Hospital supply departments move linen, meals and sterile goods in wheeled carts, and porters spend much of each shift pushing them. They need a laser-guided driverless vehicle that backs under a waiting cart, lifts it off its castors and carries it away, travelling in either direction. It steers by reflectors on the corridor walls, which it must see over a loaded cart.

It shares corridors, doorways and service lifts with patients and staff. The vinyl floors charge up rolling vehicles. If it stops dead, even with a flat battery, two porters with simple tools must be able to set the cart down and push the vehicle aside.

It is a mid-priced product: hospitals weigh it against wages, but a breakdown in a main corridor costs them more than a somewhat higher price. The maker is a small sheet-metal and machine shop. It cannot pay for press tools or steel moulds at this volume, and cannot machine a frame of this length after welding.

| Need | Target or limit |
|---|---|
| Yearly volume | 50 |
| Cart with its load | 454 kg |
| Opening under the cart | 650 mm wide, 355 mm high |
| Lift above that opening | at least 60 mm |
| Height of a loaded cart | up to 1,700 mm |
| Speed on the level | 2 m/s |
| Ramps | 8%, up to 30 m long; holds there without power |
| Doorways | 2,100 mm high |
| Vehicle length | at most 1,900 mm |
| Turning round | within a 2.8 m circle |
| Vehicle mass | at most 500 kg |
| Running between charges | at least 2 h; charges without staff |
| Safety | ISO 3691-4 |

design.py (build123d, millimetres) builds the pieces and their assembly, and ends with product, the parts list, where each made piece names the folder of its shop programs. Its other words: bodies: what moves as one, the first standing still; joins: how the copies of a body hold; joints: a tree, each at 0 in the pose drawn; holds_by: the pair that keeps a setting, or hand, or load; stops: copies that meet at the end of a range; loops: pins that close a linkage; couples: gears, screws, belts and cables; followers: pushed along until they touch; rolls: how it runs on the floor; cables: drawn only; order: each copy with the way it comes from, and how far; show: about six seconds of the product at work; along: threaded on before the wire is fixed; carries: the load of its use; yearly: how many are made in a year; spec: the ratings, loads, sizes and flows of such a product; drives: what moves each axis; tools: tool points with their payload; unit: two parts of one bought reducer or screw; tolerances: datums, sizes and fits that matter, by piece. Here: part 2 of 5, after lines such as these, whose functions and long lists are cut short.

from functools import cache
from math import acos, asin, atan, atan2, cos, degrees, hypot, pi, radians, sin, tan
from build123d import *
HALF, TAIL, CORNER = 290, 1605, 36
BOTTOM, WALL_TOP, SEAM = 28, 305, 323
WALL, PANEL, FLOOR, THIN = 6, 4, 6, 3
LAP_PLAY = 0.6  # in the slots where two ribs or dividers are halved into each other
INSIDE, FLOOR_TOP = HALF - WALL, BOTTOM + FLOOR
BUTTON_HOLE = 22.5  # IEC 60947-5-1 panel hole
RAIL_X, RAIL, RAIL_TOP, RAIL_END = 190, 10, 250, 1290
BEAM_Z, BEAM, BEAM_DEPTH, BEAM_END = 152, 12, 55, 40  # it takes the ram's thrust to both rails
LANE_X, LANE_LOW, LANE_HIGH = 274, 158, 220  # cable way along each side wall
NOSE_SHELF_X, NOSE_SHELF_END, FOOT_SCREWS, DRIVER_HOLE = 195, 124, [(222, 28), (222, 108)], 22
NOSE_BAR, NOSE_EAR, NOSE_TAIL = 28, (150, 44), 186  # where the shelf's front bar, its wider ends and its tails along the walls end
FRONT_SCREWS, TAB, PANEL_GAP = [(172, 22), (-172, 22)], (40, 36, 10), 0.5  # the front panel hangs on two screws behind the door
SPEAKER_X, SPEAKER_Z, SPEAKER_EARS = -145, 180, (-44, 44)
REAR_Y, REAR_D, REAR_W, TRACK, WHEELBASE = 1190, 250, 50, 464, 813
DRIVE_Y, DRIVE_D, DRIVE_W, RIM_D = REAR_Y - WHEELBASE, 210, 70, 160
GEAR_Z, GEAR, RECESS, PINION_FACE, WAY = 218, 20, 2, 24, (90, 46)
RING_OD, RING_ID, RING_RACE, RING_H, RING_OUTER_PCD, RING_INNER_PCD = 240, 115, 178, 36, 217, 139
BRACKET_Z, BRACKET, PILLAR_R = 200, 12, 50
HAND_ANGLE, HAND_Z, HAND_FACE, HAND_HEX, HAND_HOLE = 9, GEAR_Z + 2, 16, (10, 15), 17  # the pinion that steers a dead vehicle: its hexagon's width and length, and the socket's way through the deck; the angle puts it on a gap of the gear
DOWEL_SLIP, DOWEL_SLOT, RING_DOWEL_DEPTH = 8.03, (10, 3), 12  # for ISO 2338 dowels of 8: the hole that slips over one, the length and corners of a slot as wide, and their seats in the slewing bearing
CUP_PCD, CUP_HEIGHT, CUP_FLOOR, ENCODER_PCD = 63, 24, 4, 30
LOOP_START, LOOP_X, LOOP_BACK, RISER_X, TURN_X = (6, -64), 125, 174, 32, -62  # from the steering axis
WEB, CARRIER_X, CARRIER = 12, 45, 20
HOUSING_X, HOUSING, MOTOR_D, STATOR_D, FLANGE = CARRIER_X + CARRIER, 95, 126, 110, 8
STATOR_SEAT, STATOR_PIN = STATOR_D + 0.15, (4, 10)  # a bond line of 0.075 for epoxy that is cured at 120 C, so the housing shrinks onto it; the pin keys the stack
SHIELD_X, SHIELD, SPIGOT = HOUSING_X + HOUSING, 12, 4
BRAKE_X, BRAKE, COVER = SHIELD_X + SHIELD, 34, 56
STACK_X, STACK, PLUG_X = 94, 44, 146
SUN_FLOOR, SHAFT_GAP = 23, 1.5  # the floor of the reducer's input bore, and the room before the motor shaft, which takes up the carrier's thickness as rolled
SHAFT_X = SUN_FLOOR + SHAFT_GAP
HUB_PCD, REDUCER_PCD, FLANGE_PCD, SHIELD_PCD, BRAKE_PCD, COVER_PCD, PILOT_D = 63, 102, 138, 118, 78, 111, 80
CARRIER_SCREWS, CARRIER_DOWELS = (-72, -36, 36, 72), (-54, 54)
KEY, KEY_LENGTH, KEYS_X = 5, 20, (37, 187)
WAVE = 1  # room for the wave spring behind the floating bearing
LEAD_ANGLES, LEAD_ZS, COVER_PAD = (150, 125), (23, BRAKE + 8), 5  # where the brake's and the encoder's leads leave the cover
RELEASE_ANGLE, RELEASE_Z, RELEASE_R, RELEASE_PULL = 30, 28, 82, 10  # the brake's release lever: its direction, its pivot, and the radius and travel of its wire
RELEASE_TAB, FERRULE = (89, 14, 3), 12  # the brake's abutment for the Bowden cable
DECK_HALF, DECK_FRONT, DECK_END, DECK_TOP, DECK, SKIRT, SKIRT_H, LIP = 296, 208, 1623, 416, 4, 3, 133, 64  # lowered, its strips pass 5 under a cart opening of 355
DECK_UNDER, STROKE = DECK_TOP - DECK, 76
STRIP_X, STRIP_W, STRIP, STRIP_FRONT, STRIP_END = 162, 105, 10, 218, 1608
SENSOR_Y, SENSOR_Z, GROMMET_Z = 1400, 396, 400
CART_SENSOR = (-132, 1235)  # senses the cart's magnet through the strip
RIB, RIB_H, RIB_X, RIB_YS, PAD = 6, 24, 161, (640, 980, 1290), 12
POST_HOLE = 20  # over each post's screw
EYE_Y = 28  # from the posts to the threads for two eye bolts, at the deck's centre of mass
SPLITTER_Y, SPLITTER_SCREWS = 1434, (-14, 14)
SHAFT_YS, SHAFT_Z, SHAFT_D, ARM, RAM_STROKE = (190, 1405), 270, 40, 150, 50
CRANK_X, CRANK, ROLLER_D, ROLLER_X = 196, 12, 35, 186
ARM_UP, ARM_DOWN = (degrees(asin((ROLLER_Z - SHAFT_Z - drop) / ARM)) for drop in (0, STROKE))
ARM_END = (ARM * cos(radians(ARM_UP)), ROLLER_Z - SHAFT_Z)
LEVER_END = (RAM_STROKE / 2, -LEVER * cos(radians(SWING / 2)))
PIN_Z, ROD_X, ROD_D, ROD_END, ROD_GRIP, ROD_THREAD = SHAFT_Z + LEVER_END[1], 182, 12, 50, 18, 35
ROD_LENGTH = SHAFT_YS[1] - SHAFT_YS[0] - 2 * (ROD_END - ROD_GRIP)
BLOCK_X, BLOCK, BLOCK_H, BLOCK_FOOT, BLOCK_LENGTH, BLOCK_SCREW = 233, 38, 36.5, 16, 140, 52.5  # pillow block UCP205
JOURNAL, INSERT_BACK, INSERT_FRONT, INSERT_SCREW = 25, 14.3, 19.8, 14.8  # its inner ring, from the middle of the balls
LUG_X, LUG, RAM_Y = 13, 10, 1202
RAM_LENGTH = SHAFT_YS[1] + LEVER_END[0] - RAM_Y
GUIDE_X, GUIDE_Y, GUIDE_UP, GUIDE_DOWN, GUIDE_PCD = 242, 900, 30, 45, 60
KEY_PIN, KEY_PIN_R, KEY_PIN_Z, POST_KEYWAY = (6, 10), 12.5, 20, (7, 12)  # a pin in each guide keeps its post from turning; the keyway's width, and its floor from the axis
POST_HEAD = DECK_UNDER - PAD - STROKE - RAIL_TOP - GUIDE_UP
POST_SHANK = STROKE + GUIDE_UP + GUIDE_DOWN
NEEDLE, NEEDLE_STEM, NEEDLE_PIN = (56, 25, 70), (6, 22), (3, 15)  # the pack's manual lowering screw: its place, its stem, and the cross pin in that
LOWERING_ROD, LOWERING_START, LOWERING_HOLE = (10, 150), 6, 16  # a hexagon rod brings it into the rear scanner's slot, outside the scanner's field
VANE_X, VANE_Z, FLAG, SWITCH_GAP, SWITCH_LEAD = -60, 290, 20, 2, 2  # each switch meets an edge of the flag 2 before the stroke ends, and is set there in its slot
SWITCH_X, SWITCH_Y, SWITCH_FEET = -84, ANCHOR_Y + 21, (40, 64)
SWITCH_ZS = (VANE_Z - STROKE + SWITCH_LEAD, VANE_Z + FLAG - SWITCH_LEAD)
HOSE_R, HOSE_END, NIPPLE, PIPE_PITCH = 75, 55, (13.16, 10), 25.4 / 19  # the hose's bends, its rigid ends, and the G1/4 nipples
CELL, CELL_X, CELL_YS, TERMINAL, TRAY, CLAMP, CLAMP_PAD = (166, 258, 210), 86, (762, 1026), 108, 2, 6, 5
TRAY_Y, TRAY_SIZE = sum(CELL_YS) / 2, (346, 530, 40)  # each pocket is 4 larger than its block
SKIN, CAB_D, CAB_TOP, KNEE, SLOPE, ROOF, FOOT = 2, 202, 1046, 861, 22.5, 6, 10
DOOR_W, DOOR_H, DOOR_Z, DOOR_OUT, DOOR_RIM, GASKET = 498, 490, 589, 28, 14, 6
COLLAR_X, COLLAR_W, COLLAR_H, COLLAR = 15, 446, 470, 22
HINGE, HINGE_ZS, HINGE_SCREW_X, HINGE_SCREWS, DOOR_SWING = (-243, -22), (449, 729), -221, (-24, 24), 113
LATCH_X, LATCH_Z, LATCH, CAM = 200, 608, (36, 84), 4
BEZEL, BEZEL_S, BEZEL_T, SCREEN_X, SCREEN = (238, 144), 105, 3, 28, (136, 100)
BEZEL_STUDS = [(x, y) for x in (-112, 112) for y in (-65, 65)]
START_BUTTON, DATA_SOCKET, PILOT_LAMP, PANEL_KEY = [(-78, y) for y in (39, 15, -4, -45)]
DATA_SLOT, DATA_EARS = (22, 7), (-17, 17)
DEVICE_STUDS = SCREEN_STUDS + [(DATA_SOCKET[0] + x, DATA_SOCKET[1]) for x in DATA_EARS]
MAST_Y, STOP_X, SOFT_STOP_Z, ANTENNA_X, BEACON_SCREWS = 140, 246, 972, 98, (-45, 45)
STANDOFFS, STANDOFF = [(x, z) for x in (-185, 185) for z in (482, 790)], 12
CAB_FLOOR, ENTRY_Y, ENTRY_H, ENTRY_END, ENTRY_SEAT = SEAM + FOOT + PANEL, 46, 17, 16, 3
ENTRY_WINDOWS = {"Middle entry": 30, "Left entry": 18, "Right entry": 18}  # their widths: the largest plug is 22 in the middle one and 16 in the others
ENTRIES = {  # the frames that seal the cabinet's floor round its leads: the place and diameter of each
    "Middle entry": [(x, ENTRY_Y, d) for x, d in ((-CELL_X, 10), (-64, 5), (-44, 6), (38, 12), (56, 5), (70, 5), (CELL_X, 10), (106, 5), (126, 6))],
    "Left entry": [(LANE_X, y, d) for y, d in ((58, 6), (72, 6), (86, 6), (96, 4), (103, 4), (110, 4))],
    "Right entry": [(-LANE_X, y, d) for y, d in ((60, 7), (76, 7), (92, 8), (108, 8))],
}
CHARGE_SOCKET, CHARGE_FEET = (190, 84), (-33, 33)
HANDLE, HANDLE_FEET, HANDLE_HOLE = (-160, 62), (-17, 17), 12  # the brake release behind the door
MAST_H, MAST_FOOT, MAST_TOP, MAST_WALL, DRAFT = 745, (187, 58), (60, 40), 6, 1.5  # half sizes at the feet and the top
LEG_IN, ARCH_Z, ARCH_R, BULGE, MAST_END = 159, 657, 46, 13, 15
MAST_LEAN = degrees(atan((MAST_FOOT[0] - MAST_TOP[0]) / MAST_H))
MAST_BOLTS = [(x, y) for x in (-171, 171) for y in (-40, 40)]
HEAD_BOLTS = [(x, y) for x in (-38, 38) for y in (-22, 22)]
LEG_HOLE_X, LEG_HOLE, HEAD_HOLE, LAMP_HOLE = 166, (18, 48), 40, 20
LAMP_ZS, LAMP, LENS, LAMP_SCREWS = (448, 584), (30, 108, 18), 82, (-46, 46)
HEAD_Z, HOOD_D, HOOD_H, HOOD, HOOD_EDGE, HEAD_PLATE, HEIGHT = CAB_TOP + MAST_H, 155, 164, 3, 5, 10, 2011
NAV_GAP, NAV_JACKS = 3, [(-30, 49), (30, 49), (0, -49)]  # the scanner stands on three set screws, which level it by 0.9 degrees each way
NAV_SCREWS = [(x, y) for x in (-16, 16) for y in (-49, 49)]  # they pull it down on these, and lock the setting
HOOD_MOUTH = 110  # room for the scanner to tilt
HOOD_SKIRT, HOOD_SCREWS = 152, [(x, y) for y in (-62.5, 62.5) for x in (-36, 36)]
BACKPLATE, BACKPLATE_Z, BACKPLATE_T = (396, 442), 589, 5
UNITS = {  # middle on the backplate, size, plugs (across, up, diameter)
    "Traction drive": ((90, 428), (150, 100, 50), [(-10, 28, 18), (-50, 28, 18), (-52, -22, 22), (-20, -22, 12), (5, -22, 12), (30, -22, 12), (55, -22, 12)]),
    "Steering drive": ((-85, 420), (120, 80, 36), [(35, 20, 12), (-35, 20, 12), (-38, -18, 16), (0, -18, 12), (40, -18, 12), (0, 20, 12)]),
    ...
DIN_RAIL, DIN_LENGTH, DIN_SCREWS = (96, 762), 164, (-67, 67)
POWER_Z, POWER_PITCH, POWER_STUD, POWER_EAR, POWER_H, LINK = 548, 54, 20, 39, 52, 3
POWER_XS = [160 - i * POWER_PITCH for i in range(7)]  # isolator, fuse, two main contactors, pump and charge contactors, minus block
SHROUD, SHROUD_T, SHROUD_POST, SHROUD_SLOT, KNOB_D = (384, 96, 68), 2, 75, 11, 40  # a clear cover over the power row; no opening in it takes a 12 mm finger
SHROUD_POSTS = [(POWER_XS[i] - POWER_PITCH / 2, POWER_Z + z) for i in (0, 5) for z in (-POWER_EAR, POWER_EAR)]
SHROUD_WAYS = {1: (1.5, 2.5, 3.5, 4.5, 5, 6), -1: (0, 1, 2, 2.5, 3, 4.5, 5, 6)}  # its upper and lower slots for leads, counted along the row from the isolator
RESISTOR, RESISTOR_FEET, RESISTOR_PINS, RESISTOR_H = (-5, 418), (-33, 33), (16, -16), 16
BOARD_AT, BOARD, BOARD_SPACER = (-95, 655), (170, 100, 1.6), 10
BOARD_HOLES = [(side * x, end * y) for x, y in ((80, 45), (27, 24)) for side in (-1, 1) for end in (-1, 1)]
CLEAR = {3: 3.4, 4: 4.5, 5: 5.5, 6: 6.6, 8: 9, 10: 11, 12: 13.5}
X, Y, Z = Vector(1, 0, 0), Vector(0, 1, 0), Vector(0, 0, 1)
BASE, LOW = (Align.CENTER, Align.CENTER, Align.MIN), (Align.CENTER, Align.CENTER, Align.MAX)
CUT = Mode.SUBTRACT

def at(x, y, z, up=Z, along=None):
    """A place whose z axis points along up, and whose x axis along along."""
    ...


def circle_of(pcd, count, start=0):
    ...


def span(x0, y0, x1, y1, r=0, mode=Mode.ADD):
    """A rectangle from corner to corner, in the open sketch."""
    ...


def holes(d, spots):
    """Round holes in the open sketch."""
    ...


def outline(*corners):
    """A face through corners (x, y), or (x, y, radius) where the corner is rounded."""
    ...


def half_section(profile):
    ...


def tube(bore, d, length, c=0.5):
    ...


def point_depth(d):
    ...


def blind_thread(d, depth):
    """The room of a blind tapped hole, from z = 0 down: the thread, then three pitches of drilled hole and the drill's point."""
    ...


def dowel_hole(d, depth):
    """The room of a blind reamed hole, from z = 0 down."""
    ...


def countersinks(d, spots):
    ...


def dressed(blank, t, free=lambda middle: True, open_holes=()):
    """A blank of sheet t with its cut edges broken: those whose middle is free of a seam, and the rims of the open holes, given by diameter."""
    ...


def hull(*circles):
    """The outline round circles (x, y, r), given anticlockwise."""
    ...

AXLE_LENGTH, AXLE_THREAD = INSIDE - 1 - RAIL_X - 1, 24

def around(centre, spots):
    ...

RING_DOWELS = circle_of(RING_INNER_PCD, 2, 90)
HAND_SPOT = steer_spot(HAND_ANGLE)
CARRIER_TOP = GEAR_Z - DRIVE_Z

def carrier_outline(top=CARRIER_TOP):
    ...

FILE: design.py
def make_wheel_carrier():
    with BuildPart() as carrier:
        with BuildSketch():
            add(carrier_outline())
            holes(PILOT_D, [(0, 0)])
            holes(6, circle_of(FLANGE_PCD, 4, 45))
        extrude(amount=CARRIER)
        countersinks(8, [(*spot, CARRIER) for spot in circle_of(REDUCER_PCD, 6)])
        with Locations(*[at(x, CARRIER_TOP, CARRIER / 2, Y) for x in CARRIER_SCREWS]):
            add(blind_thread(10, 20), mode=CUT)
        with Locations(*[at(x, CARRIER_TOP, CARRIER / 2, Y) for x in CARRIER_DOWELS]):
            add(dowel_hole(8, 14), mode=CUT)
    return carrier.part


DRIVE_HUB = [(20, 0, 0.5), (RIM_D / 2, 0, 1), (RIM_D / 2, DRIVE_W, 1), (67, DRIVE_W, 1), (67, WEB), (20, WEB, 0.5)]


def make_drive_hub():
    with BuildPart() as hub:
        revolve(half_section(DRIVE_HUB), Axis.Z)
        with Locations(*circle_of(HUB_PCD, 6)):
            Hole(CLEAR[8] / 2)
    return hub.part


BEARING_SEAT, FLOATING_SEAT = 39.98, 40.02  # 40 N7 and 40 G7 for a 6203
MOTOR_HOUSING = [
    (16.5, -SPIGOT, 0.5), (PILOT_D / 2 - 0.02, -SPIGOT, 0.8), (PILOT_D / 2 - 0.02, 0), (76, 0, 0.5), (76, FLANGE, 0.5), (MOTOR_D / 2, FLANGE), (MOTOR_D / 2, HOUSING, 0.5),
    (STATOR_SEAT / 2, HOUSING, 0.8), (STATOR_SEAT / 2, STACK_X - HOUSING_X), (52.5, STACK_X - HOUSING_X), (52.5, 14), (BEARING_SEAT / 2, 14, 0.5), (BEARING_SEAT / 2, 2), (16.5, 2)]


def make_motor_housing():
    with BuildPart() as housing:
        revolve(half_section(MOTOR_HOUSING), Axis.Z)
        with Locations(*circle_of(FLANGE_PCD, 4, 45)):
            Hole(CLEAR[6] / 2)
        with Locations(*[(*spot, HOUSING) for spot in circle_of(SHIELD_PCD, 4, 45)]):
            add(blind_thread(4, 10), mode=CUT)
        with Locations(at(0, 50, PLUG_X - HOUSING_X, Y)):  # M16 x 1.5 for the power socket
            Cylinder(16 / 2, 20, align=BASE, mode=CUT)
        with Locations(at(0, 50, STACK_X + STACK / 2 - HOUSING_X, Y)):
            Cylinder(STATOR_PIN[0] / 2, 20, align=BASE, mode=CUT)
    return housing.part


END_SHIELD = [(FLOATING_SEAT / 2, -SPIGOT, 0.5), (STATOR_SEAT / 2 - 0.02, -SPIGOT, 0.8), (STATOR_SEAT / 2 - 0.02, 0), (MOTOR_D / 2, 0, 0.5), (MOTOR_D / 2, SHIELD, 0.5), (16.5, SHIELD, 0.5), (16.5, 8 + WAVE), (FLOATING_SEAT / 2, 8 + WAVE)]
COVER_SCREWS = circle_of(COVER_PCD, 4)


def make_end_shield():
    with BuildPart() as shield:
        revolve(half_section(END_SHIELD), Axis.Z)
        countersinks(4, [(*spot, SHIELD) for spot in circle_of(SHIELD_PCD, 4, 45)])
        with Locations(*circle_of(BRAKE_PCD, 3, 90)):
            Hole(5 / 2)
        with Locations(*[(*spot, SHIELD) for spot in COVER_SCREWS]):
            add(blind_thread(4, 7), mode=CUT)
    return shield.part


SHAFT_STEPS = [(14, 60), (17, HOUSING_X + 14), (22, STACK_X - 6), (28, STACK_X), (23.95, STACK_X + STACK), (22, SHIELD_X - SPIGOT), (17, BRAKE_X - 2), (15, BRAKE_X + BRAKE - 2), (10, BRAKE_X + BRAKE + 15)]  # diameter, and where it ends
KEYWAYS = [(KEYS_X[0], 14 / 2 - 3), (KEYS_X[1], 15 / 2 - 3)]  # DIN 6885: middle, and the floor's height over the axis


def stepped(steps, start):
    """The half section of a shaft, chamfered on every outer corner."""
    profile, ds, z = [(0, 0)], [0] + [d for d, _ in steps] + [0], 0
    for (d, end), before, after in zip(steps, ds, ds[2:]):
        profile += [(d / 2, z, 0.5) if d > before else (d / 2, z), (d / 2, end - start, 0.5) if d > after else (d / 2, end - start)]
        z = end - start
    return profile + [(0, z)]


MOTOR_SHAFT = stepped(SHAFT_STEPS, SHAFT_X)


def make_motor_shaft():
    with BuildPart() as shaft:
        revolve(half_section(MOTOR_SHAFT), Axis.Z)
        for x, floor in KEYWAYS:
            with BuildSketch(at(0, floor, x - SHAFT_X, Y, Z)):
                SlotOverall(KEY_LENGTH, KEY)
            extrude(amount=KEY, mode=CUT)
    return shaft.part


COVER_OUTLETS = [Rot(0, 0, angle) * at(MOTOR_D / 2 + 0.5, 0, z, X) for angle, z in zip(LEAD_ANGLES, LEAD_ZS)]


RELEASE = Rot(0, 0, RELEASE_ANGLE)


def make_brake_cover():
    reach, width, _ = RELEASE_TAB
    with BuildPart() as cover:
        Cylinder(MOTOR_D / 2, COVER, align=BASE)
        chamfer(cover.edges().sort_by(Axis.Z)[-1], 2)
        for more, height, mode in ((3, RELEASE_Z + 8, Mode.ADD), (0.5, RELEASE_Z + 5, CUT)):  # a pocket for the release lever; the brake's abutment shuts it
            with BuildSketch(Plane(RELEASE)):
                span(40, -width / 2 - more, reach + more, width / 2 + more, more)
            extrude(amount=height, mode=mode)
        Cylinder(MOTOR_D / 2 - 3, COVER - 3, align=BASE, mode=CUT)
        with PolarLocations(COVER_PCD / 2, len(COVER_SCREWS)):
            Cylinder(6, COVER - 3, align=BASE)
            Box(5.5, 12, COVER - 3, align=(Align.MIN, Align.CENTER, Align.MIN))
            Hole(CLEAR[4] / 2)
            with Locations((0, 0, 6)):
                Cylinder(4, COVER, align=BASE, mode=CUT)
        with Locations(*COVER_OUTLETS):  # flat seats for the grommets
            Cylinder(9, COVER_PAD, align=LOW)
            Cylinder(12 / 2, COVER_PAD, align=LOW, mode=CUT)
    return cover.part


# ---- Lift
JOURNAL_X, SHAFT_END = BLOCK_X - INSERT_BACK, BLOCK_X + 21
LIFT_SHAFT = stepped([(JOURNAL - 0.02, -JOURNAL_X), (36, -CRANK_X), (SHAFT_D, CRANK_X), (36, JOURNAL_X), (JOURNAL - 0.02, SHAFT_END)], -SHAFT_END)
ROD_SPACER = tube(12.2, 17, CRANK_X - ROD_X - 8, 0.3)
PIN_GRIP = 2 * (LUG_X + LUG) + 0.4
PIN_GROOVE = (12, PIN_GRIP, 1.35)  # DIN 6799: diameter, start, width
RAM_PIN = [(0, -4), (11, -4, 0.5), (11, 0), (15.75 / 2, 0), (15.75 / 2, PIN_GRIP + 5, 1), (0, PIN_GRIP + 5)]


def make_lift_shaft():
    with BuildPart() as shaft:
        revolve(half_section(LIFT_SHAFT), Axis.Z)
    return shaft.part


def make_crank():
    with BuildPart() as crank:
        with BuildSketch():
            add(hull((0, 0, 30), (*ARM_END, 20)))
            add(hull((0, 0, 30), (*LEVER_END, 17)))
            holes(36.3, [(0, 0)])
            holes(16, [ARM_END])
            holes(12, [LEVER_END])
        extrude(amount=CRANK)
    return crank.part


def make_ram_lever():
    with BuildPart() as lever:
        with BuildSketch():
            add(hull((0, 0, 34), (*LEVER_END, 20)))
            holes(SHAFT_D + 0.3, [(0, 0)])
            holes(16, [LEVER_END])
        extrude(amount=LUG)
    return lever.part


def make_tie_rod():
    with BuildPart() as rod:
        revolve(half_section(stepped([(ROD_D, ROD_LENGTH)], 0)), Axis.Z)
    return rod.part


def make_rod_spacer():
    with BuildPart() as spacer:
        revolve(half_section(ROD_SPACER), Axis.Z)
    return spacer.part


def make_ram_pin():
    d, z, width = PIN_GROOVE
    with BuildPart() as pin:
        revolve(half_section(RAM_PIN), Axis.Z)
        revolve(half_section([(d / 2, z), (10, z), (10, z + width), (d / 2, z + width)]), Axis.Z, mode=CUT)
    return pin.part


GUIDE = [(15.15, -GUIDE_DOWN, 1), (22.5, -GUIDE_DOWN, 1), (22.5, 0), (37, 0, 0.5), (37, 10, 0.5), (22.5, 10), (22.5, GUIDE_UP, 0.5), (15.15, GUIDE_UP, 1)]
POST_LENGTH, POST_THREAD = POST_SHANK + POST_HEAD, 18
POST_KEYWAY_END = GUIDE_DOWN + KEY_PIN_Z + STROKE + 2
GUIDE_POST = [(0, 0), (15, 0, 1), (15, POST_SHANK), (20, POST_SHANK, 0.5), (20, POST_LENGTH, 1), (0, POST_LENGTH)]  # its head is the lower stop, its washer the upper one


def make_guide():
    with BuildPart() as guide:
        revolve(half_section(GUIDE), Axis.Z)
        with Locations(*circle_of(GUIDE_PCD, 4, 45)):
            Hole(CLEAR[6] / 2)
        with Locations(at(0, 0, KEY_PIN_Z, Y)):
            Cylinder(KEY_PIN[0] / 2, 30, align=BASE, mode=CUT)
    return guide.part


def make_guide_post():
    with BuildPart() as post:
        revolve(half_section(GUIDE_POST), Axis.Z)
        with Locations(at(0, 0, 0, -Z)):
            add(blind_thread(12, AXLE_THREAD), mode=CUT)
        with Locations((0, 0, POST_LENGTH)):
            add(blind_thread(10, POST_THREAD), mode=CUT)
        with BuildSketch(at(0, POST_KEYWAY[1], POST_KEYWAY_END / 2, Y, Z)):
            SlotCenterToCenter(POST_KEYWAY_END, POST_KEYWAY[0])
        extrude(amount=5, mode=CUT)
    return post.part


def make_lowering_rod():
    """A 10 mm socket turns its outer end."""
    (across, length), (stem, reach), (pin, pin_z) = LOWERING_ROD, NEEDLE_STEM, NEEDLE_PIN
    bore, depth = stem + 0.1, reach - LOWERING_START + 1
    with BuildPart() as rod:
        with BuildSketch():
            RegularPolygon(across / 2, 6, major_radius=False)
        extrude(amount=length)
        revolve(half_section([(0, 0), (bore / 2, 0), (bore / 2, depth), (0, depth + point_depth(bore))]), Axis.Z, mode=CUT)
        with Locations(at(0, 0, pin_z - LOWERING_START, Y)):
            Cylinder(pin / 2, 2 * across, mode=CUT)
    return rod.part


def make_switch_bracket():
    t, foot = PANEL, BEAM_Z + BEAM
    toe, top = SWITCH_FEET[1] + 10, SWITCH_ZS[1] - foot + 18
    with BuildPart() as bracket:
        extrude(Plane.XZ * outline((-t, 0, 2 * t), (toe, 0), (toe, t), (0, t, t), (0, top), (-t, top)), 17, both=True)
        with Locations(*[(x, 0) for x in SWITCH_FEET]):
            Hole(CLEAR[6] / 2)
        with BuildSketch(Plane.YZ):
            with Locations(*[(0, z - foot) for z in SWITCH_ZS]):
                SlotCenterToCenter(12, 12.4, rotation=90)
        extrude(amount=-t, mode=CUT)
    return bracket.part


# ---- Deck
def deck_plate_blank():
    length, half, t = DECK_END - DECK_FRONT, DECK_HALF - SKIRT, DECK
    with BuildPart() as deck:
        section = outline((0, LIP), (0, -t, 2 * t), (length - t, -t, t), (length - t, -SKIRT_H), (length, -SKIRT_H), (length, 0, 2 * t), (t, 0, t), (t, LIP))
        extrude(Plane.YZ * section, half, both=True)
        fillet(deck.edges().filter_by(Axis.Y).group_by(Axis.Z)[-1], 15)
        with Locations((CART_SENSOR[0], CART_SENSOR[1] - DECK_FRONT)):
            Hole(18 / 2)
        with Locations((HAND_SPOT[0], HAND_SPOT[1] - DECK_FRONT)):  # the socket's way to the hand pinion
            Hole(HAND_HOLE / 2)
        with Locations(*[(side * GUIDE_X, GUIDE_Y - DECK_FRONT) for side in (1, -1)]):  # for the two screws that free the deck, and the eye bolts that lift it
            Hole(POST_HOLE / 2)
            with Locations((0, EYE_Y)):
                Hole(CLEAR[10] / 2)
    return deck.part


def make_deck_plate():
    return dressed(deck_plate_blank(), DECK, open_holes=[POST_HOLE, CLEAR[10], HAND_HOLE])


def skirt_blank(sensor):
    with BuildPart() as side:
        with BuildSketch():
            add(outline((DECK_FRONT, DECK_TOP - SKIRT_H, 3), (DECK_END, DECK_TOP - SKIRT_H), (DECK_END, DECK_TOP, 2 * DECK), (DECK_FRONT, DECK_TOP)))
            if sensor:
                holes(18, [(SENSOR_Y, SENSOR_Z)])
        extrude(amount=SKIRT)
    return side.part


def make_left_skirt():
    return dressed(skirt_blank(sensor=True), SKIRT)


def make_right_skirt():
    return dressed(skirt_blank(sensor=False), SKIRT)


def make_long_rib():
    front, end = DECK_FRONT + 14, DECK_END - 14
    with BuildPart() as rib:
        with BuildSketch():
            add(outline((front, 0), (front, -10), (front + 30, -RIB_H), (end - 30, -RIB_H), (end, -10), (end, 0)))
            with Locations(*[(y, -RIB_H) for y in RIB_YS]):
                Rectangle(RIB + LAP_PLAY, RIB_H + LAP_PLAY, mode=CUT)
            holes(12, [(SENSOR_Y, GROMMET_Z - DECK_UNDER)])
            holes(4, [(SPLITTER_Y + y, GROMMET_Z - DECK_UNDER) for y in SPLITTER_SCREWS])
        extrude(amount=RIB)
    return rib.part


def make_cross_rib():
    with BuildPart() as rib:
        with BuildSketch():
            span(SKIRT - DECK_HALF, -RIB_H, DECK_HALF - SKIRT, 0)
            with Locations((-RIB_X, 0), (RIB_X, 0)):
                Rectangle(RIB + LAP_PLAY, RIB_H + LAP_PLAY, mode=CUT)
            holes(12, [(CART_SENSOR[0], GROMMET_Z - DECK_UNDER)])
        extrude(amount=RIB)
    return rib.part


def make_roller_track():
    """Its origin is the raised roller's middle. It lies on the roller by the deck's weight, so the deck lifts straight off."""
    top, run = ROLLER_D / 2, ARM * cos(radians(ARM_DOWN)) - ARM_END[0]
    with BuildPart() as track:
        with BuildSketch():
            add(outline((-25, top + PAD), (-25, top, 3), (run + 25, top, 3), (run + 25, top + PAD)))
        extrude(amount=PAD)
    return track.part


def make_switch_vane():
    """Its stem passes behind the switches; its flag stands before the upper one when the deck is up, and before the lower one when it is down."""
    front, stem, back = SWITCH_Y - 15, SWITCH_Y + 19, SWITCH_Y + 43
    with BuildPart() as vane:
        with BuildSketch():
            add(outline((front, VANE_Z, 2), (back, VANE_Z, 8), (back, DECK_UNDER), (stem, DECK_UNDER), (stem, VANE_Z + FLAG, 4), (front, VANE_Z + FLAG, 2)))
        extrude(amount=RIB)
    return vane.part


def make_post_pad():
    with BuildPart() as pad:
        with BuildSketch():
            RectangleRounded(70, 90, 8)
            holes(CLEAR[10], [(0, 0)])
            holes(10, [(0, EYE_Y)])
        extrude(amount=PAD)
    return pad.part


def make_deck_strip():
    with BuildPart() as strip:
        with BuildSketch():
            RectangleRounded(STRIP_W, STRIP_END - STRIP_FRONT, 3)
            holes(HAND_HOLE, [(HAND_SPOT[0] - STRIP_X, HAND_SPOT[1] - (STRIP_FRONT + STRIP_END) / 2)])  # used in the left strip only
        extrude(amount=STRIP)
    return strip.part


# ---- Battery bay
def pan(width, length, depth, t):
    """A sheet with four edges folded up, open at the corners."""
    with BuildPart() as folded:
        for plane, half, other in ((Plane.XZ, width / 2, length / 2), (Plane.YZ, length / 2, width / 2)):
            section = outline((-half, depth), (-half, 0, 2 * t), (half, 0, 2 * t), (half, depth), (half - t, depth), (half - t, t, t), (t - half, t, t), (t - half, depth))
            extrude(plane * section, other - 2 * t - 0.5, both=True)
    return folded.part


def make_battery_tray():
    with BuildPart() as tray:
        add(pan(*TRAY_SIZE, TRAY))
    return tray.part


def divider(length, slot_z):
    """It stands across the tray, halved into the other one."""
    half, height = length / 2 - TRAY, TRAY_SIZE[2] - TRAY
    with BuildPart() as strip:
        with BuildSketch():
            add(outline((-half, 0, 3), (half, 0, 3), (half, height), (-half, height)))
            with Locations((0, slot_z * height)):
                Rectangle(TRAY + LAP_PLAY, height + LAP_PLAY, mode=CUT)
        extrude(amount=TRAY)
    return strip.part


def make_long_divider():
    return divider(TRAY_SIZE[1], 1)


def make_cross_divider():
    return divider(TRAY_SIZE[0], 0)


def make_clamp_bar():
    with BuildPart() as bar:
        with BuildSketch():
            RectangleRounded(2 * (RAIL_X + RAIL + 5), 40, 5)
            holes(CLEAR[6], [(side * (RAIL_X + RAIL / 2), 0) for side in (1, -1)])
        extrude(amount=CLAMP)
    return bar.part


def make_clamp_pad():
    with BuildPart() as pad:
        with BuildSketch():
            RectangleRounded(2 * CELL[0], 36, 3)
        extrude(amount=CLAMP_PAD)
    return pad.part


def make_earthing_strap():
    with BuildPart() as strap:
        with BuildSketch():
            span(-13, 0, 13, SPEAKER_Z + SPEAKER_EARS[1] + 12, 4)
            holes(CLEAR[4], [(0, SPEAKER_Z + z) for z in SPEAKER_EARS])
        extrude(amount=THIN)
    return strap.part


# ---- Cabinet
CONSOLE = Pos(0, 0, KNEE - SEAM) * Rot(-SLOPE, 0, 0)  # the sloping front: its z runs up the slope, its y inward
MITRE = Plane(Pos(0, 0, KNEE - SEAM) * Rot(-SLOPE / 2, 0, 0))
ROOF_FRONT = (CAB_TOP - KNEE) * tan(radians(SLOPE)) + SKIN / cos(radians(SLOPE)) - 0.3


def cabinet_shell_blank():
    with BuildPart() as room:
        with BuildSketch():
            span(SKIN - HALF, SKIN, HALF - SKIN, 2 * CAB_D, CORNER - SKIN)
            span(-HALF, CAB_D, HALF, 2 * CAB_D, mode=CUT)
        extrude(amount=CAB_TOP - SEAM)
        with BuildPart(mode=CUT):  # the console's place
            with Locations(CONSOLE * Pos(0, CORNER, 0)):
                Box(3 * HALF, 200, 600, align=(Align.CENTER, Align.MAX, Align.CENTER))
            split(bisect_by=MITRE, keep=Keep.TOP)
    with BuildPart() as shell:
        for face in room.faces().filter_by(lambda f: abs(f.normal_at().Z) < 0.01 and f.normal_at().Y < 0.5):
            thicken(face, SKIN)
        with BuildSketch(Plane.XZ):
            with Locations((COLLAR_X, DOOR_Z - SEAM)):
                RectangleRounded(COLLAR_W - 16, COLLAR_H - 16, 8)
            with Locations(*[(HINGE_SCREW_X, z + dz / 2 - SEAM) for z in HINGE_ZS for dz in HINGE_SCREWS]):
                Circle(CLEAR[4] / 2)
        extrude(amount=-SKIN, mode=CUT)
        with Locations(at(0, MAST_Y, SOFT_STOP_Z - SEAM, X)):
            Cylinder(BUTTON_HOLE / 2, 3 * HALF, mode=CUT)
    return shell.part


def make_cabinet_shell():
    return dressed(cabinet_shell_blank(), SKIN)


def console_blank():
    """Drawn upright, its front on y = 0 and its knee on z = 0."""
    lean = SKIN * sin(radians(SLOPE))
    with BuildPart() as room:
        with BuildSketch(Plane.XY.offset(-50)):
            span(SKIN - HALF, SKIN, HALF - SKIN, CAB_D, CORNER - SKIN)
            span(-HALF, CORNER, HALF, CAB_D, mode=CUT)
        extrude(amount=350)
        split(bisect_by=Plane(Rot(SLOPE / 2, 0, 0)), keep=Keep.TOP)
        split(bisect_by=Plane(Rot(SLOPE, 0, 0)).offset(CAB_TOP - KNEE - lean), keep=Keep.BOTTOM)
    with BuildPart() as console:
        for face in room.faces().filter_by(lambda f: f.normal_at().Y < -0.5):
            thicken(face, SKIN)
        with BuildSketch(Plane.XZ):
            with Locations((0, BEZEL_S)):
                w, h = BEZEL[0] / 2 - 8, BEZEL[1] / 2 - 8
                add(outline(*[(sx * x, sy * y, 3) for sx, sy in ((1, 1), (-1, 1), (-1, -1), (1, -1)) for x, y in ((w, h - 10), (w - 10, h))[::sx * sy]]))
                with Locations(*BEZEL_STUDS):
                    Circle(CLEAR[4] / 2)
        extrude(amount=-SKIN, mode=CUT)
    return console.part


def make_console():
    return dressed(console_blank(), SKIN)


def cabinet_back_blank():
    with BuildPart() as back:
        with BuildSketch():
            span(SKIN - HALF, SEAM, HALF - SKIN, CAB_TOP)
            holes(8.7, STANDOFFS)
            for side in (1, -1):  # room for the front cranks
                span(side * (CRANK_X - 5), SEAM - 10, side * (CRANK_X + CRANK + 5), SEAM + 8, 4, CUT)
            span(-LOOP_X - 24, SEAM - 10, -LOOP_X + 30, SEAM + 8, 4, CUT)  # and for the steered unit's leads
        extrude(amount=SKIN)
    return back.part


def make_cabinet_back():
    return dressed(cabinet_back_blank(), SKIN)


def roof_blank():
    half, r = HALF - SKIN, CORNER + 1
    with BuildPart() as roof:
        with BuildSketch():
            add(outline((-half, ROOF_FRONT, r), (half, ROOF_FRONT, r), (half, CAB_D - SKIN), (-half, CAB_D - SKIN)))
            with Locations((0, MAST_Y)):
                holes(BUTTON_HOLE, [(-STOP_X, 0), (STOP_X, 0)])
                holes(10.4, [(-ANTENNA_X, 0), (0, 0), (ANTENNA_X, 0)])
                holes(CLEAR[6], [(x, 0) for x in BEACON_SCREWS])
                holes(CLEAR[8], MAST_BOLTS)
                with Locations((-LEG_HOLE_X, 0), (LEG_HOLE_X, 0)):
                    SlotOverall(LEG_HOLE[1], LEG_HOLE[0], rotation=90, mode=CUT)
        extrude(amount=ROOF)
    return roof.part


def make_roof():
    return dressed(roof_blank(), ROOF)


def make_cabinet_foot():
    with BuildPart() as foot:
        with BuildSketch():
            add(outline((NOSE_EAR[0], SKIN), (HALF - SKIN, SKIN, CORNER - SKIN), (HALF - SKIN, CAB_D - SKIN), (240, CAB_D - SKIN), (NOSE_SHELF_X, 131, 8), (NOSE_SHELF_X, NOSE_EAR[1], 8), (*NOSE_EAR, 6)))
            span(LANE_X - 14, 50, HALF + 10, 116, 6, CUT)
            holes(8, FOOT_SCREWS)
            holes(CLEAR[8], FRONT_SCREWS[:1])
        extrude(amount=FOOT)
    return foot.part


def entry_screws(name):
    """They stand beyond the first and the last lead."""
    first, last = (Vector(lead[:2]) for lead in (ENTRIES[name][0], ENTRIES[name][-1]))
    way = (last - first).normalized() * ENTRY_END
    return [tuple(point)[:2] for point in (first - way, last + way)]


ENTRY_SCREWS = [spot for name in ENTRIES for spot in entry_screws(name)]
CHARGE_SCREWS = [(CHARGE_SOCKET[0] + x, CHARGE_SOCKET[1]) for x in CHARGE_FEET]
HANDLE_SCREWS = around(HANDLE, [(x, 0) for x in HANDLE_FEET])

def make_cabinet_floor():
    """It shuts the controls off from the wheel well; the leads' plugs and lugs go through its three windows."""
    half, r = HALF - SKIN, CORNER - SKIN
    with BuildPart() as floor:
        with BuildSketch():
            add(outline((-half, SKIN, r), (half, SKIN, r), (half, CAB_D - SKIN), (-half, CAB_D - SKIN)))
            for name, ((x0, y0, _), *_, (x1, y1, _)) in ENTRIES.items():
                with Locations(((x0 + x1) / 2, (y0 + y1) / 2)):
                    RectangleRounded(hypot(x1 - x0, y1 - y0) + 18, ENTRY_WINDOWS[name], 3, rotation=degrees(atan2(y1 - y0, x1 - x0)), mode=CUT)
            holes(CLEAR[10], [(side * x, y) for side in (1, -1) for x, y in FOOT_SCREWS])
            holes(CLEAR[8], FRONT_SCREWS)
            holes(HANDLE_HOLE, [HANDLE])
            holes(4, ENTRY_SCREWS + CHARGE_SCREWS + HANDLE_SCREWS)
        extrude(amount=PANEL)
    return floor.part


def make_door_collar():
    """Two sides of the rim that the door's gasket shuts on."""
    w, h, t = COLLAR_W / 2, COLLAR_H / 2, SKIN
    with BuildPart() as collar:
        extrude(outline((t - w, h), (w, h, 2 * t), (w, -h), (w - t, -h), (w - t, h - t, t), (t - w, h - t)), COLLAR, dir=Z)
    return collar.part


def door_blank():
    with BuildPart() as door:
        add(pan(DOOR_W, DOOR_H, DOOR_RIM, SKIN))
        with Locations(*[(HINGE_SCREW_X, DOOR_Z - z - dz) for z in HINGE_ZS for dz in HINGE_SCREWS]):
            Hole(CLEAR[4] / 2)
        with Locations((LATCH_X, DOOR_Z - LATCH_Z)):
            Hole(BUTTON_HOLE / 2)
    return door.part


def make_door():
    return dressed(door_blank(), SKIN)


def make_door_gasket():
    with BuildPart() as gasket:
        with BuildSketch():
            RectangleRounded(COLLAR_W + 7, COLLAR_H + 7, 6)
            RectangleRounded(COLLAR_W - 13, COLLAR_H - 13, 3, mode=CUT)
        extrude(amount=GASKET)
    return gasket.part


CAM_HALF, CAM_RAMP = 20, (3.5, 20)  # the ramps on its wings draw the door in: height and angle


def make_latch_cam():
    height, angle = CAM_RAMP
    with BuildPart() as cam:
        add(latch_cam_blank())
        for side in (1, -1):
            extrude(Plane.YZ * outline((side * CAM_HALF, height), (side * CAM_HALF, 0), (side * (CAM_HALF - height / tan(radians(angle))), 0)), 50, both=True, mode=CUT)
    return cam.part


def latch_cam_blank():
    with BuildPart() as blank:
        with BuildSketch():
            half = [(-10, 10, 4), (10, 10, 8), (26, CAM_HALF, 8), (42, CAM_HALF, 6)]
            add(outline(*half, *[(x, -y, r) for x, y, r in half[::-1]]))
            Rectangle(8.2, 8.2, mode=CUT)
        extrude(amount=CAM)
    return blank.part


def make_operator_panel():
    with BuildPart() as panel:
        with BuildSketch():
            RectangleRounded(*BEZEL, 3)
            with Locations((SCREEN_X, 0)):
                RectangleRounded(*SCREEN, 2, mode=CUT)
            holes(BUTTON_HOLE, [START_BUTTON, PANEL_KEY])
            with Locations(DATA_SOCKET):
                RectangleRounded(*DATA_SLOT, 1.5, mode=CUT)
            holes(8.2, [PILOT_LAMP])
            holes(4, BEZEL_STUDS)
            holes(3, DEVICE_STUDS)
        extrude(amount=BEZEL_T)
    return panel.part


def unit_feet(name):
    w, h, _ = UNITS[name][1]
    return [(x * (w / 2 - 6), y * (h / 2 - 8)) for x in (-1, 1) for y in (-1, 1)]


UNIT_SCREWS = [spot for name in UNITS for spot in around(UNITS[name][0], unit_feet(name))] + around(RESISTOR, [(0, y) for y in RESISTOR_FEET])
POWER_SCREWS = [(x, POWER_Z + z) for x in POWER_XS for z in (-POWER_EAR, POWER_EAR)]
RAIL_SCREWS = [(DIN_RAIL[0] + x, DIN_RAIL[1]) for x in DIN_SCREWS]


def make_backplate():
    with BuildPart() as plate:
        with BuildSketch():
            with Locations((0, BACKPLATE_Z)):
                RectangleRounded(*BACKPLATE, 6)
            holes(CLEAR[6], STANDOFFS)
            holes(4, UNIT_SCREWS + POWER_SCREWS + RAIL_SCREWS + SHROUD_POSTS)
            holes(3, around(BOARD_AT, BOARD_HOLES))
        extrude(amount=BACKPLATE_T)
    return plate.part


def make_bus_link():
    with BuildPart() as link:
        with BuildSketch():
            SlotCenterToCenter(POWER_PITCH, 18)
            holes(CLEAR[6], [(-POWER_PITCH / 2, 0), (POWER_PITCH / 2, 0)])
        extrude(amount=LINK)
    return link.part


def row_x(i):
    return POWER_XS[0] - i * POWER_PITCH


def make_shroud():
    """Its face lies on z = 0, its y runs down the backplate. It lifts off over the isolator's knob, and leaves the leads on their studs."""
    _, height, depth = SHROUD
    with BuildPart() as shroud:
        add(pan(*SHROUD, SHROUD_T))
        with BuildSketch():
            with Locations(*[(x, POWER_Z - z) for x, z in SHROUD_POSTS]):
                Circle(CLEAR[4] / 2)
            with Locations((POWER_XS[0], 0)):
                Circle(KNOB_D / 2 + 1)
        extrude(amount=SHROUD_T, mode=CUT)
        for way, slots in SHROUD_WAYS.items():
            with BuildSketch(Plane.XZ):
                for i in slots:
                    span(row_x(i) - SHROUD_SLOT / 2, 2 * SHROUD_T + 1, row_x(i) + SHROUD_SLOT / 2, 2 * depth, 4)
            extrude(amount=way * height, mode=CUT)
    return shroud.part


def make_interface_board():
    with BuildPart() as board:
        with BuildSketch():
            Rectangle(*BOARD[:2])
            holes(3.2, BOARD_HOLES)
        extrude(amount=BOARD[2])
    return board.part


# ---- Mast
def mast_size(z):
    """Half the width and half the depth at that height."""
    return [foot + (top - foot) * z / MAST_H for foot, top in zip(MAST_FOOT, MAST_TOP)]


def mast_body(wall, low, high):
    """The mast from low to high, wall inside its skin. It is parted on y = 0; its inner faces are rounded."""
    sections, arches = [], []
    for z in (low, high):
        x, y = (size - wall for size in mast_size(z))
        edge = x - y * tan(radians(DRAFT))
        sections.append(Pos(0, 0, z) * outline((x, 0), (edge, y), (-edge, y), (-x, 0), (-edge, -y), (edge, -y)))
    reach = MAST_FOOT[1] + 4
    for y in (-reach, 0, reach):
        inset = BULGE * (1 - (y / MAST_FOOT[1]) ** 2) - 1.05 * wall
        lean = atan((LEG_IN - ARCH_R) / ARCH_Z)
        r = ARCH_R - inset
        x, z = r * cos(lean), ARCH_Z + r * sin(lean)
        foot = x + (z + 50) * tan(lean)
        arches.append(Wire([Edge.make_line((foot, y, -50), (x, y, z)), Edge.make_three_point_arc((x, y, z), (0, y, ARCH_Z + r), (-x, y, z)),
                            Edge.make_line((-x, y, z), (-foot, y, -50)), Edge.make_line((-foot, y, -50), (foot, y, -50))]))
    with BuildPart() as body:
        loft(sections, ruled=True)
        fillet([e for e in body.edges() if e.length > MAST_H / 2 and abs(e.center().Y) > 1], 8.5 - wall)
        add(Solid.make_loft(arches), mode=CUT)
        inner = [f for f in body.faces() if f.bounding_box().size.Y > MAST_TOP[1] and abs(f.center().Y) < 1 and f.geom_type != GeomType.PLANE and f.normal_at().dot(Vector(f.center().X, 0, 10)) < 0]
        fillet([e for f in inner for e in f.edges() if abs(e.center().Y) > MAST_TOP[1] / 2], 2.5)
    return body.part


LAMP_SEATS = [Rot(0, 0, turn) * Pos(mast_size(z)[0], 0, z) * Rot(0, -MAST_LEAN, 0) * at(0, 0, 0, X) for turn in (0, 180) for z in LAMP_ZS]


def mast_room(reach):
    """The hollow of the mast and its openings, which stand out by reach."""
    with BuildPart() as room:
        add(mast_body(MAST_WALL, MAST_END, MAST_H - MAST_END))
        with BuildSketch(Plane.XY.offset(-reach)):
            with Locations((-LEG_HOLE_X, 0), (LEG_HOLE_X, 0)):
                SlotOverall(LEG_HOLE[1], LEG_HOLE[0], rotation=90)
        extrude(amount=reach + MAST_END + 2)
        with Locations((0, 0, MAST_H - MAST_END - 2)):
            Cylinder(HEAD_HOLE / 2, MAST_END + 2 + reach, align=BASE)
        with Locations(*[seat * Pos(0, 0, -MAST_WALL - 3) for seat in LAMP_SEATS]):
            Cylinder(LAMP_HOLE / 2, MAST_WALL + 3 + reach, align=BASE)
    return room.part


def make_mast():
    with BuildPart() as mast:
        add(mast_body(0, 0, MAST_H))
        add(mast_room(2), mode=CUT)
        with Locations(*MAST_BOLTS):
            Cylinder(8 / 2, MAST_END + 1, align=BASE, mode=CUT)
        with Locations(*[(*spot, MAST_H) for spot in HEAD_BOLTS]):
            Cylinder(6 / 2, MAST_END + 1, align=LOW, mode=CUT)
        with Locations(*[seat * Pos(0, y, 1) for seat in LAMP_SEATS for y in LAMP_SCREWS]):
            Cylinder(3 / 2, MAST_WALL + 3, align=LOW, mode=CUT)
    return mast.part


def make_head_plate():
    with BuildPart() as plate:
        with BuildSketch():
            Circle(HOOD_SKIRT / 2 - 0.3)
            holes(HEAD_HOLE, [(0, 0)])
            holes(CLEAR[3], HOOD_SCREWS)
            holes(6, NAV_JACKS)
        extrude(amount=HEAD_PLATE)
        countersinks(6, [(*spot, HEAD_PLATE) for spot in HEAD_BOLTS])
        countersinks(5, [at(*spot, 0, -Z) for spot in NAV_SCREWS])
    return plate.part


HOOD_PROFILE = [(HOOD_SKIRT / 2, 0, 0.3), (HOOD_D / 2, 0, 0.3), (HOOD_D / 2, HOOD_H), (HOOD_MOUTH / 2, HOOD_H, 0.5), (HOOD_MOUTH / 2, HOOD_H - HOOD), (69, HOOD_H - HOOD), (69, HEAD_PLATE, 0.5), (HOOD_SKIRT / 2, HEAD_PLATE)]


def make_hood():
    with BuildPart() as hood:
        revolve(half_section(HOOD_PROFILE), Axis.Z)
        fillet(hood.edges().filter_by(GeomType.CIRCLE).group_by(Axis.Z)[-1].sort_by(SortBy.RADIUS)[-1], HOOD_EDGE)
        with Locations(*[at(*spot, HEAD_PLATE, -Z) for spot in HOOD_SCREWS]):
            add(blind_thread(3, 8), mode=CUT)
    return hood.part


# ---- Standard parts
@cache
def make_screw(standard, d, length):
    cap = {3: 5.5, 4: 7, 5: 8.5, 6: 10, 8: 13, 10: 16, 12: 18}[d] / 2
    dome = {3: 5.7, 4: 7.6, 5: 9.5, 6: 10.5, 10: 17.5}.get(d, 0) / 2
    head, top, key = {
        "ISO4762": ([(d / 2, 0), (cap, 0), (cap, d, d / 10)], d, 0.8 * d),
        "ISO7380": ([(d / 2, 0), (dome, 0), (dome, 0.1 * d), (0.75 * dome, 0.36 * d), (0.42 * d, 0.55 * d)], 0.55 * d, 0.62 * d),
        "ISO10642": ([(d / 2, -0.62 * d), (1.12 * d, 0)], 0, 0.62 * d),
        "ISO4026": ([(d / 2, 0)], 0, 0.5 * d),
    }[standard]
    with BuildPart() as screw:
        revolve(half_section([(0, -length), (d / 2, -length, min(0.12 * d, 0.6)), *head, (0, top)]), Axis.Z)
        with BuildSketch(Plane.XY.offset(top)):
            RegularPolygon(key / 2, 6, major_radius=False)
        extrude(amount=-0.4 * d, mode=CUT)
    return screw.part


@cache
def make_nut(d, across, height, collar=0):
    with BuildPart() as nut:
        with BuildSketch():
            RegularPolygon(across / 2, 6, major_radius=False)
        extrude(amount=height)
        if collar:
            Cylinder(0.47 * across, height + collar, align=BASE)
        Hole(d / 2)
    return nut.part


def make_round(*profile):
    """A bought piece that is round."""
    with BuildPart() as piece:
        revolve(half_section(list(profile)), Axis.Z)
    return piece.part


def make_ring(bore, d, length):
    return make_round((bore / 2, 0), (d / 2, 0), (d / 2, length), (bore / 2, length))


def make_dowel(d, length):
    return make_round((0, 0), (d / 2, 0, d / 10), (d / 2, length, d / 10), (0, length))


def make_key(width, length):
    with BuildPart() as key:
        with BuildSketch():
            SlotOverall(length, width)
        extrude(amount=width)
    return key.part


def make_clip():
    with BuildPart() as clip:
        with BuildSketch():
            Circle(23 / 2)
            holes(12, [(0, 0)])
            span(0, -5, 12, 5, mode=CUT)
        extrude(amount=1.3)
    return clip.part


def make_board_spacer():
    with BuildPart() as spacer:
        add(make_nut(3, 5.5, BOARD_SPACER))
        with Locations((0, 0, -BACKPLATE_T)):
            Cylinder(3 / 2, BACKPLATE_T + 3, align=BASE)
    return spacer.part


def make_post(d, across, length, stud):
    """A hexagon spacer, tapped above, with a stud below."""
    with BuildPart() as post:
        with BuildSketch():
            RegularPolygon(across / 2, 6, major_radius=False)
        extrude(amount=length)
        Cylinder(d / 2, stud, align=LOW)
        bores(d, 2.5 * d, [(0, 0, length)])
    return post.part


def stub(place, d, length):
    """A plug or cable outlet on the open part."""
    with Locations(place):
        Cylinder(d / 2, length, align=BASE)


def bores(d, depth, spots):
    with Locations(*spots):
        Cylinder(d / 2, depth, align=LOW, mode=CUT)


def keyway(width, reach, low, high):
    with Locations((0, 0, low)):
        Box(width, reach, high - low, align=(Align.CENTER, Align.MIN, Align.MIN), mode=CUT)


# ---- Bought units of the running gear
def make_tyre(d, bore, width):
    with BuildPart() as tyre:
        revolve(Plane.XZ * outline((bore / 2, 0), (d / 2 - 12, 0), (d / 2, 3, 5), (d / 2, width - 3, 5), (d / 2 - 12, width), (bore / 2, width)), Axis.Z)
    return tyre.part


def make_rear_wheel():
    half = [(27, 16), (61.98 / 2, 16), (61.98 / 2, 0, 0.5), (40, 0, 1), (42, 19), (91, 19), (93, 0), (100, 0)]
    return make_round(*half, *[(r, REAR_W - z, *c) for r, z, *c in half[::-1]])


def make_slewing_outer():
    with BuildPart() as ring:
        revolve(half_section(tube(RING_RACE + 0.4, RING_OD, RING_H, 1)), Axis.Z)
        with Locations(*[(*spot, RING_H) for spot in circle_of(RING_OUTER_PCD, 8, 22.5)]):
            CounterBoreHole(CLEAR[10] / 2, 17.5 / 2, 11)
    return ring.part


def make_slewing_inner():
    with BuildPart() as ring:
        revolve(half_section(tube(RING_ID, RING_RACE, RING_H, 1)), Axis.Z)
        bores(10, 24, [(*spot, RING_H) for spot in circle_of(RING_INNER_PCD, 8, 22.5)])
        bores(8, RING_DOWEL_DEPTH, [(*spot, RING_H) for spot in RING_DOWELS])  # H7, for pressed dowels
    return ring.part


GEARBOX, STEER_MOTOR, STEER_SHAFT = 90, 60, GEAR_Z - 2 - BRACKET_Z
GRIP_H = BRACKET_Z - GEARBOX - 35 - FLOOR_TOP


def make_steering_gearbox():
    with BuildPart() as box:
        revolve(half_section([(6.2, -GEARBOX), (40, -GEARBOX, 1), (40, 0, 1), (25, 0), (25, 3, 0.5), (13.2, 3), (13.2, -30), (32.2, -30), (32.2, -80), (6.2, -80)]), Axis.Z)
        bores(5, 12, circle_of(66, 4))
    return box.part


def make_steering_output():
    top = STEER_SHAFT + GEAR + 3.5
    with BuildPart() as shaft:
        revolve(half_section([(0, -45), (6.4, -45), (6.4, -79.5), (32, -79.5), (32, -30.5), (13, -30.5), (13, STEER_SHAFT), (10, STEER_SHAFT), (10, top, 0.8), (0, top)]), Axis.Z)
        bores(6, 16, [(0, 0, top)])
        with BuildSketch(at(6.5, 0, STEER_SHAFT + 12, X, Z)):
            SlotOverall(18, 6)
        extrude(amount=6, mode=CUT)
    return shaft.part


def make_steering_motor():
    with BuildPart() as motor:
        revolve(half_section([(0, -STEER_MOTOR), (44, -STEER_MOTOR, 3), (44, 0, 2), (6.2, 0), (6.2, -10), (25.3, -10), (25.3, -50), (0, -50)]), Axis.Z)
        stub(at(-40, 0, -35, -X), 16, 20)
    return motor.part


def make_steering_rotor():
    return make_round((0, -49.7), (25, -49.7), (25, -10.3), (6, -10.3), (6, 44), (0, 44))


ENCODER_H = 45


def make_steering_encoder():
    with BuildPart() as encoder:
        revolve(half_section([(5.1, -3), (10, -3), (10, 0), (20, 0, 0.5), (20, ENCODER_H, 1), (0, ENCODER_H), (0, 15.2), (5.1, 15.2)]), Axis.Z)
        bores(3, 8, [at(*spot, 0, -Z) for spot in circle_of(ENCODER_PCD, 3)])
        stub(at(0, -15, ENCODER_H - 5, -Y), 8, 6.5)
    return encoder.part


def make_encoder_shaft():
    """The set screw stands in a flat that is closed at both ends."""
    with BuildPart() as shaft:
        revolve(half_section([(0, -26), (9.98 / 2, -26, 0.5), (9.98 / 2, 15), (0, 15)]), Axis.Z)
        with Locations((-6.5, 0, -14)):
            Box(4, 10, 8, mode=CUT)
    return shaft.part


OUTPUT_X = WEB - DRIVE_W / 2
SUN_COLLAR_R, SUN_COLLAR_X = 20, 26


def make_reducer():
    """Its origin lies in the wheel's middle."""
    r, x = SUN_COLLAR_R + 0.2, SUN_COLLAR_X + 0.1
    with BuildPart() as reducer:
        revolve(half_section([(45.2, -12), (62, -12, 2), (62, CARRIER_X, 1), (PILOT_D / 2 - 0.02, CARRIER_X), (PILOT_D / 2 - 0.02, CARRIER_X + 4, 0.8), (17.2, CARRIER_X + 4), (17.2, x), (r, x), (r, 20), (45.2, 20)]), Axis.Z)
        bores(8, 18, [(*spot, CARRIER_X) for spot in circle_of(REDUCER_PCD, 6)])
    return reducer.part


def make_reducer_output():
    with BuildPart() as output:
        revolve(half_section([(0, OUTPUT_X - 6), (19.98, OUTPUT_X - 6, 0.8), (19.98, OUTPUT_X), (45, OUTPUT_X, 0.5), (45, 19.7), (0, 19.7)]), Axis.Z)
        bores(8, 18, [at(*spot, OUTPUT_X, -Z) for spot in circle_of(HUB_PCD, 6)])
    return output.part


def make_reducer_input():
    with BuildPart() as sun:
        revolve(half_section([(0, 20), (SUN_COLLAR_R, 20), (SUN_COLLAR_R, SUN_COLLAR_X), (17, SUN_COLLAR_X), (17, 48), (7.01, 48, 0.5), (7.01, SUN_FLOOR), (0, SUN_FLOOR)]), Axis.Z)
        keyway(KEY + 0.04, 9.3, SUN_FLOOR, 48)
    return sun.part


def make_stator():
    with BuildPart() as stator:
        revolve(half_section([(33, 0), (35, 0), (35, -11, 2), (50, -11, 3), (50, 0), (STATOR_D / 2, 0), (STATOR_D / 2, STACK), (50, STACK), (50, STACK + 11, 3), (35, STACK + 11, 2), (35, STACK), (33, STACK)]), Axis.Z)
        with Locations((0, MOTOR_D / 2 - STATOR_PIN[1] - 0.5, 0)):  # the stack's key slot
            keyway(STATOR_PIN[0] + 0.1, 5, 0, STACK)
    return stator.part


def make_brake():
    with BuildPart() as brake:
        revolve(half_section([(13, 0), (45, 0, 0.5), (45, BRAKE, 1), (13, BRAKE), (13, 12.2), (34.3, 12.2), (34.3, 4.8), (13, 4.8)]), Axis.Z)
        bores(CLEAR[5], BRAKE, [(*spot, BRAKE) for spot in circle_of(BRAKE_PCD, 3, 90)])
        bores(3, 8, [(x, 0, BRAKE) for x in (-26, 26)])
        stub(Rot(0, 0, LEAD_ANGLES[0]) * at(42, 0, LEAD_ZS[0], X), 8, 6)
        reach, width, t = RELEASE_TAB
        with BuildSketch(Plane(RELEASE)):
            span(43, -width / 2, reach, width / 2)
        extrude(amount=t)
        stub(RELEASE * at(RELEASE_R, 0, 0, -Z), 9, FERRULE)
        bores(2.5, t + FERRULE, [RELEASE * Pos(RELEASE_R, 0, t)])
        for side in (1, -1):  # the lever's pivots
            stub(RELEASE * at(0, side * 43, RELEASE_Z, side * Y), 4, 5.5)
    return brake.part


def make_brake_lever():
    """A yoke that lifts the armature off the disc; its origin lies on its pivots' axis."""
    with BuildPart() as lever:
        with BuildSketch():
            Circle(48.5)
            holes(2 * 46, [(0, 0)])
            span(-50, -50, -4, 50, mode=CUT)
        extrude(amount=4, both=True)
        with BuildSketch():
            span(47, -5, RELEASE_R + 5, 5)
        extrude(amount=2, both=True)
        with Locations(at(0, 0, 0, Y)):
            Cylinder(4.1 / 2, 100, mode=CUT)
    return lever.part


def make_brake_disc():
    with BuildPart() as disc:
        revolve(half_section([(7.51, 2, 0.5), (12.7, 2), (12.7, 5), (34, 5), (34, 12), (12.7, 12), (12.7, 28), (7.51, 28)]), Axis.Z)
        keyway(KEY + 0.04, 9.8, 0, 28)
    return disc.part


def make_motor_encoder():
    with BuildPart() as encoder:
        revolve(half_section([(8.2, 0), (20, 0), (20, 16, 1), (8.2, 16), (8.2, 9.3), (16.3, 9.3), (16.3, 6.7), (8.2, 6.7)]), Axis.Z)
        with BuildSketch():
            SlotCenterToCenter(52, 9)
            holes(CLEAR[3], [(-26, 0), (26, 0)])
            holes(30, [(0, 0)])
        extrude(amount=2)
        stub(Rot(0, 0, LEAD_ANGLES[1]) * at(18, 0, LEAD_ZS[1] - BRAKE, X), 8, 7)
    return encoder.part


def make_encoder_disc():
    return make_round((10.04 / 2, 1), (8, 1), (8, 7), (16, 7), (16, 9), (8, 9), (8, 15), (10.04 / 2, 15))


SOCKET_RISE = 30


def make_power_socket():
    with BuildPart() as socket:
        revolve(half_section([(0, -7), (8, -7), (8, 0), (11, 0), (11, SOCKET_RISE + 11, 2), (0, SOCKET_RISE + 11)]), Axis.Z)
        stub(at(0, 0, SOCKET_RISE, -X), 19, 36)
    return socket.part


# ---- Bought units of the lift
ROLLER_SHANK, ROLLER_THREAD = 32.5, 17  # cam follower KR35


def make_pillow_block():
    foot = BLOCK_FOOT - BLOCK_H
    with BuildPart() as block:
        with BuildSketch():
            span(-BLOCK_LENGTH / 2, -BLOCK_H, BLOCK_LENGTH / 2, foot, 2)
        extrude(amount=BLOCK / 2, both=True)
        with BuildSketch():
            Circle(33.5)
            add(outline((-40, foot), (40, foot), (33, 0), (-33, 0)))
        extrude(amount=11, both=True)
        half = [(26, BLOCK / 2), (26, 7.5), (17.2, 7.5), (17.2, 4.1), (20.2, 4.1)]
        revolve(half_section([(0, BLOCK / 2), *half, *[(r, -z) for r, z in half[::-1]], (0, -BLOCK / 2)]), Axis.Z, mode=CUT)
        with BuildSketch(at(0, -BLOCK_H, 0, Y)):
            with Locations((-BLOCK_SCREW, 0), (BLOCK_SCREW, 0)):
                SlotOverall(19, 13)
        extrude(amount=BLOCK_FOOT, mode=CUT)
        stub(at(0, 32, 0, Y), 7, 10)  # grease nipple
    return block.part


INSERT_SCREWS = [Rot(0, 0, angle) * at(JOURNAL / 2 + 5.99, 0, INSERT_SCREW, X) for angle in (30, 150)]


def make_block_insert():
    with BuildPart() as ring:
        revolve(half_section([(JOURNAL / 2, -INSERT_BACK, 0.5), (17, -INSERT_BACK), (17, -4), (20, -4), (20, 4), (17, 4), (17, INSERT_FRONT), (JOURNAL / 2, INSERT_FRONT, 0.5)]), Axis.Z)
        bores(6, 8, INSERT_SCREWS)
    return ring.part


def make_roller_stud():
    return make_round((0, -19.5), (12, -19.5, 0.5), (12, 0), (8, 0), (8, ROLLER_SHANK, 1), (0, ROLLER_SHANK))


def make_rod_end():
    with BuildPart() as end:
        Cylinder(16, 12)
        stub(at(13, 0, 0, X), 12, 8)
        stub(at(19, 0, 0, X), 17, ROD_END - 19)
        Sphere(11.2, mode=CUT)
        bores(ROD_D, 24, [at(ROD_END, 0, 0, X)])
    return end.part


def make_rod_ball():
    with BuildPart() as ball:
        Sphere(11.1)
        Box(30, 30, 16, mode=Mode.INTERSECT)
        Hole(12.02 / 2)
    return ball.part


RAM_PORT = (32, 45)


def ram_eye(z):
    with Locations(at(0, 0, z, X)):
        Cylinder(18, 2 * LUG_X - 1)
        Cylinder(16.05 / 2, 2 * LUG_X, mode=CUT)


def make_ram_barrel():
    with BuildPart() as barrel:
        revolve(half_section([(0, 12), (11, 12), (11, 24), (25, 24, 2), (25, 150, 2), (11.1, 150), (11.1, 132), (20, 132), (20, 50), (0, 50)]), Axis.Z)
        ram_eye(0)
        stub(at(-22, 0, RAM_PORT[1], -X), 17, RAM_PORT[0] - 22)
        stub(at(-RAM_PORT[0], 0, RAM_PORT[1], -X), *NIPPLE)
    return barrel.part


def make_ram_rod():
    with BuildPart() as rod:
        revolve(half_section([(0, 111), (19.9, 111), (19.9, 131), (11, 131), (11, RAM_LENGTH - 12), (0, RAM_LENGTH - 12)]), Axis.Z)
        ram_eye(RAM_LENGTH)
    return rod.part


PUMP_Z, PUMP_PORT, PUMP_STUDS, VALVE = 55, (-15, 12, 104), [(22, y, 102) for y in (50, 70)], (-85, 0, 70)
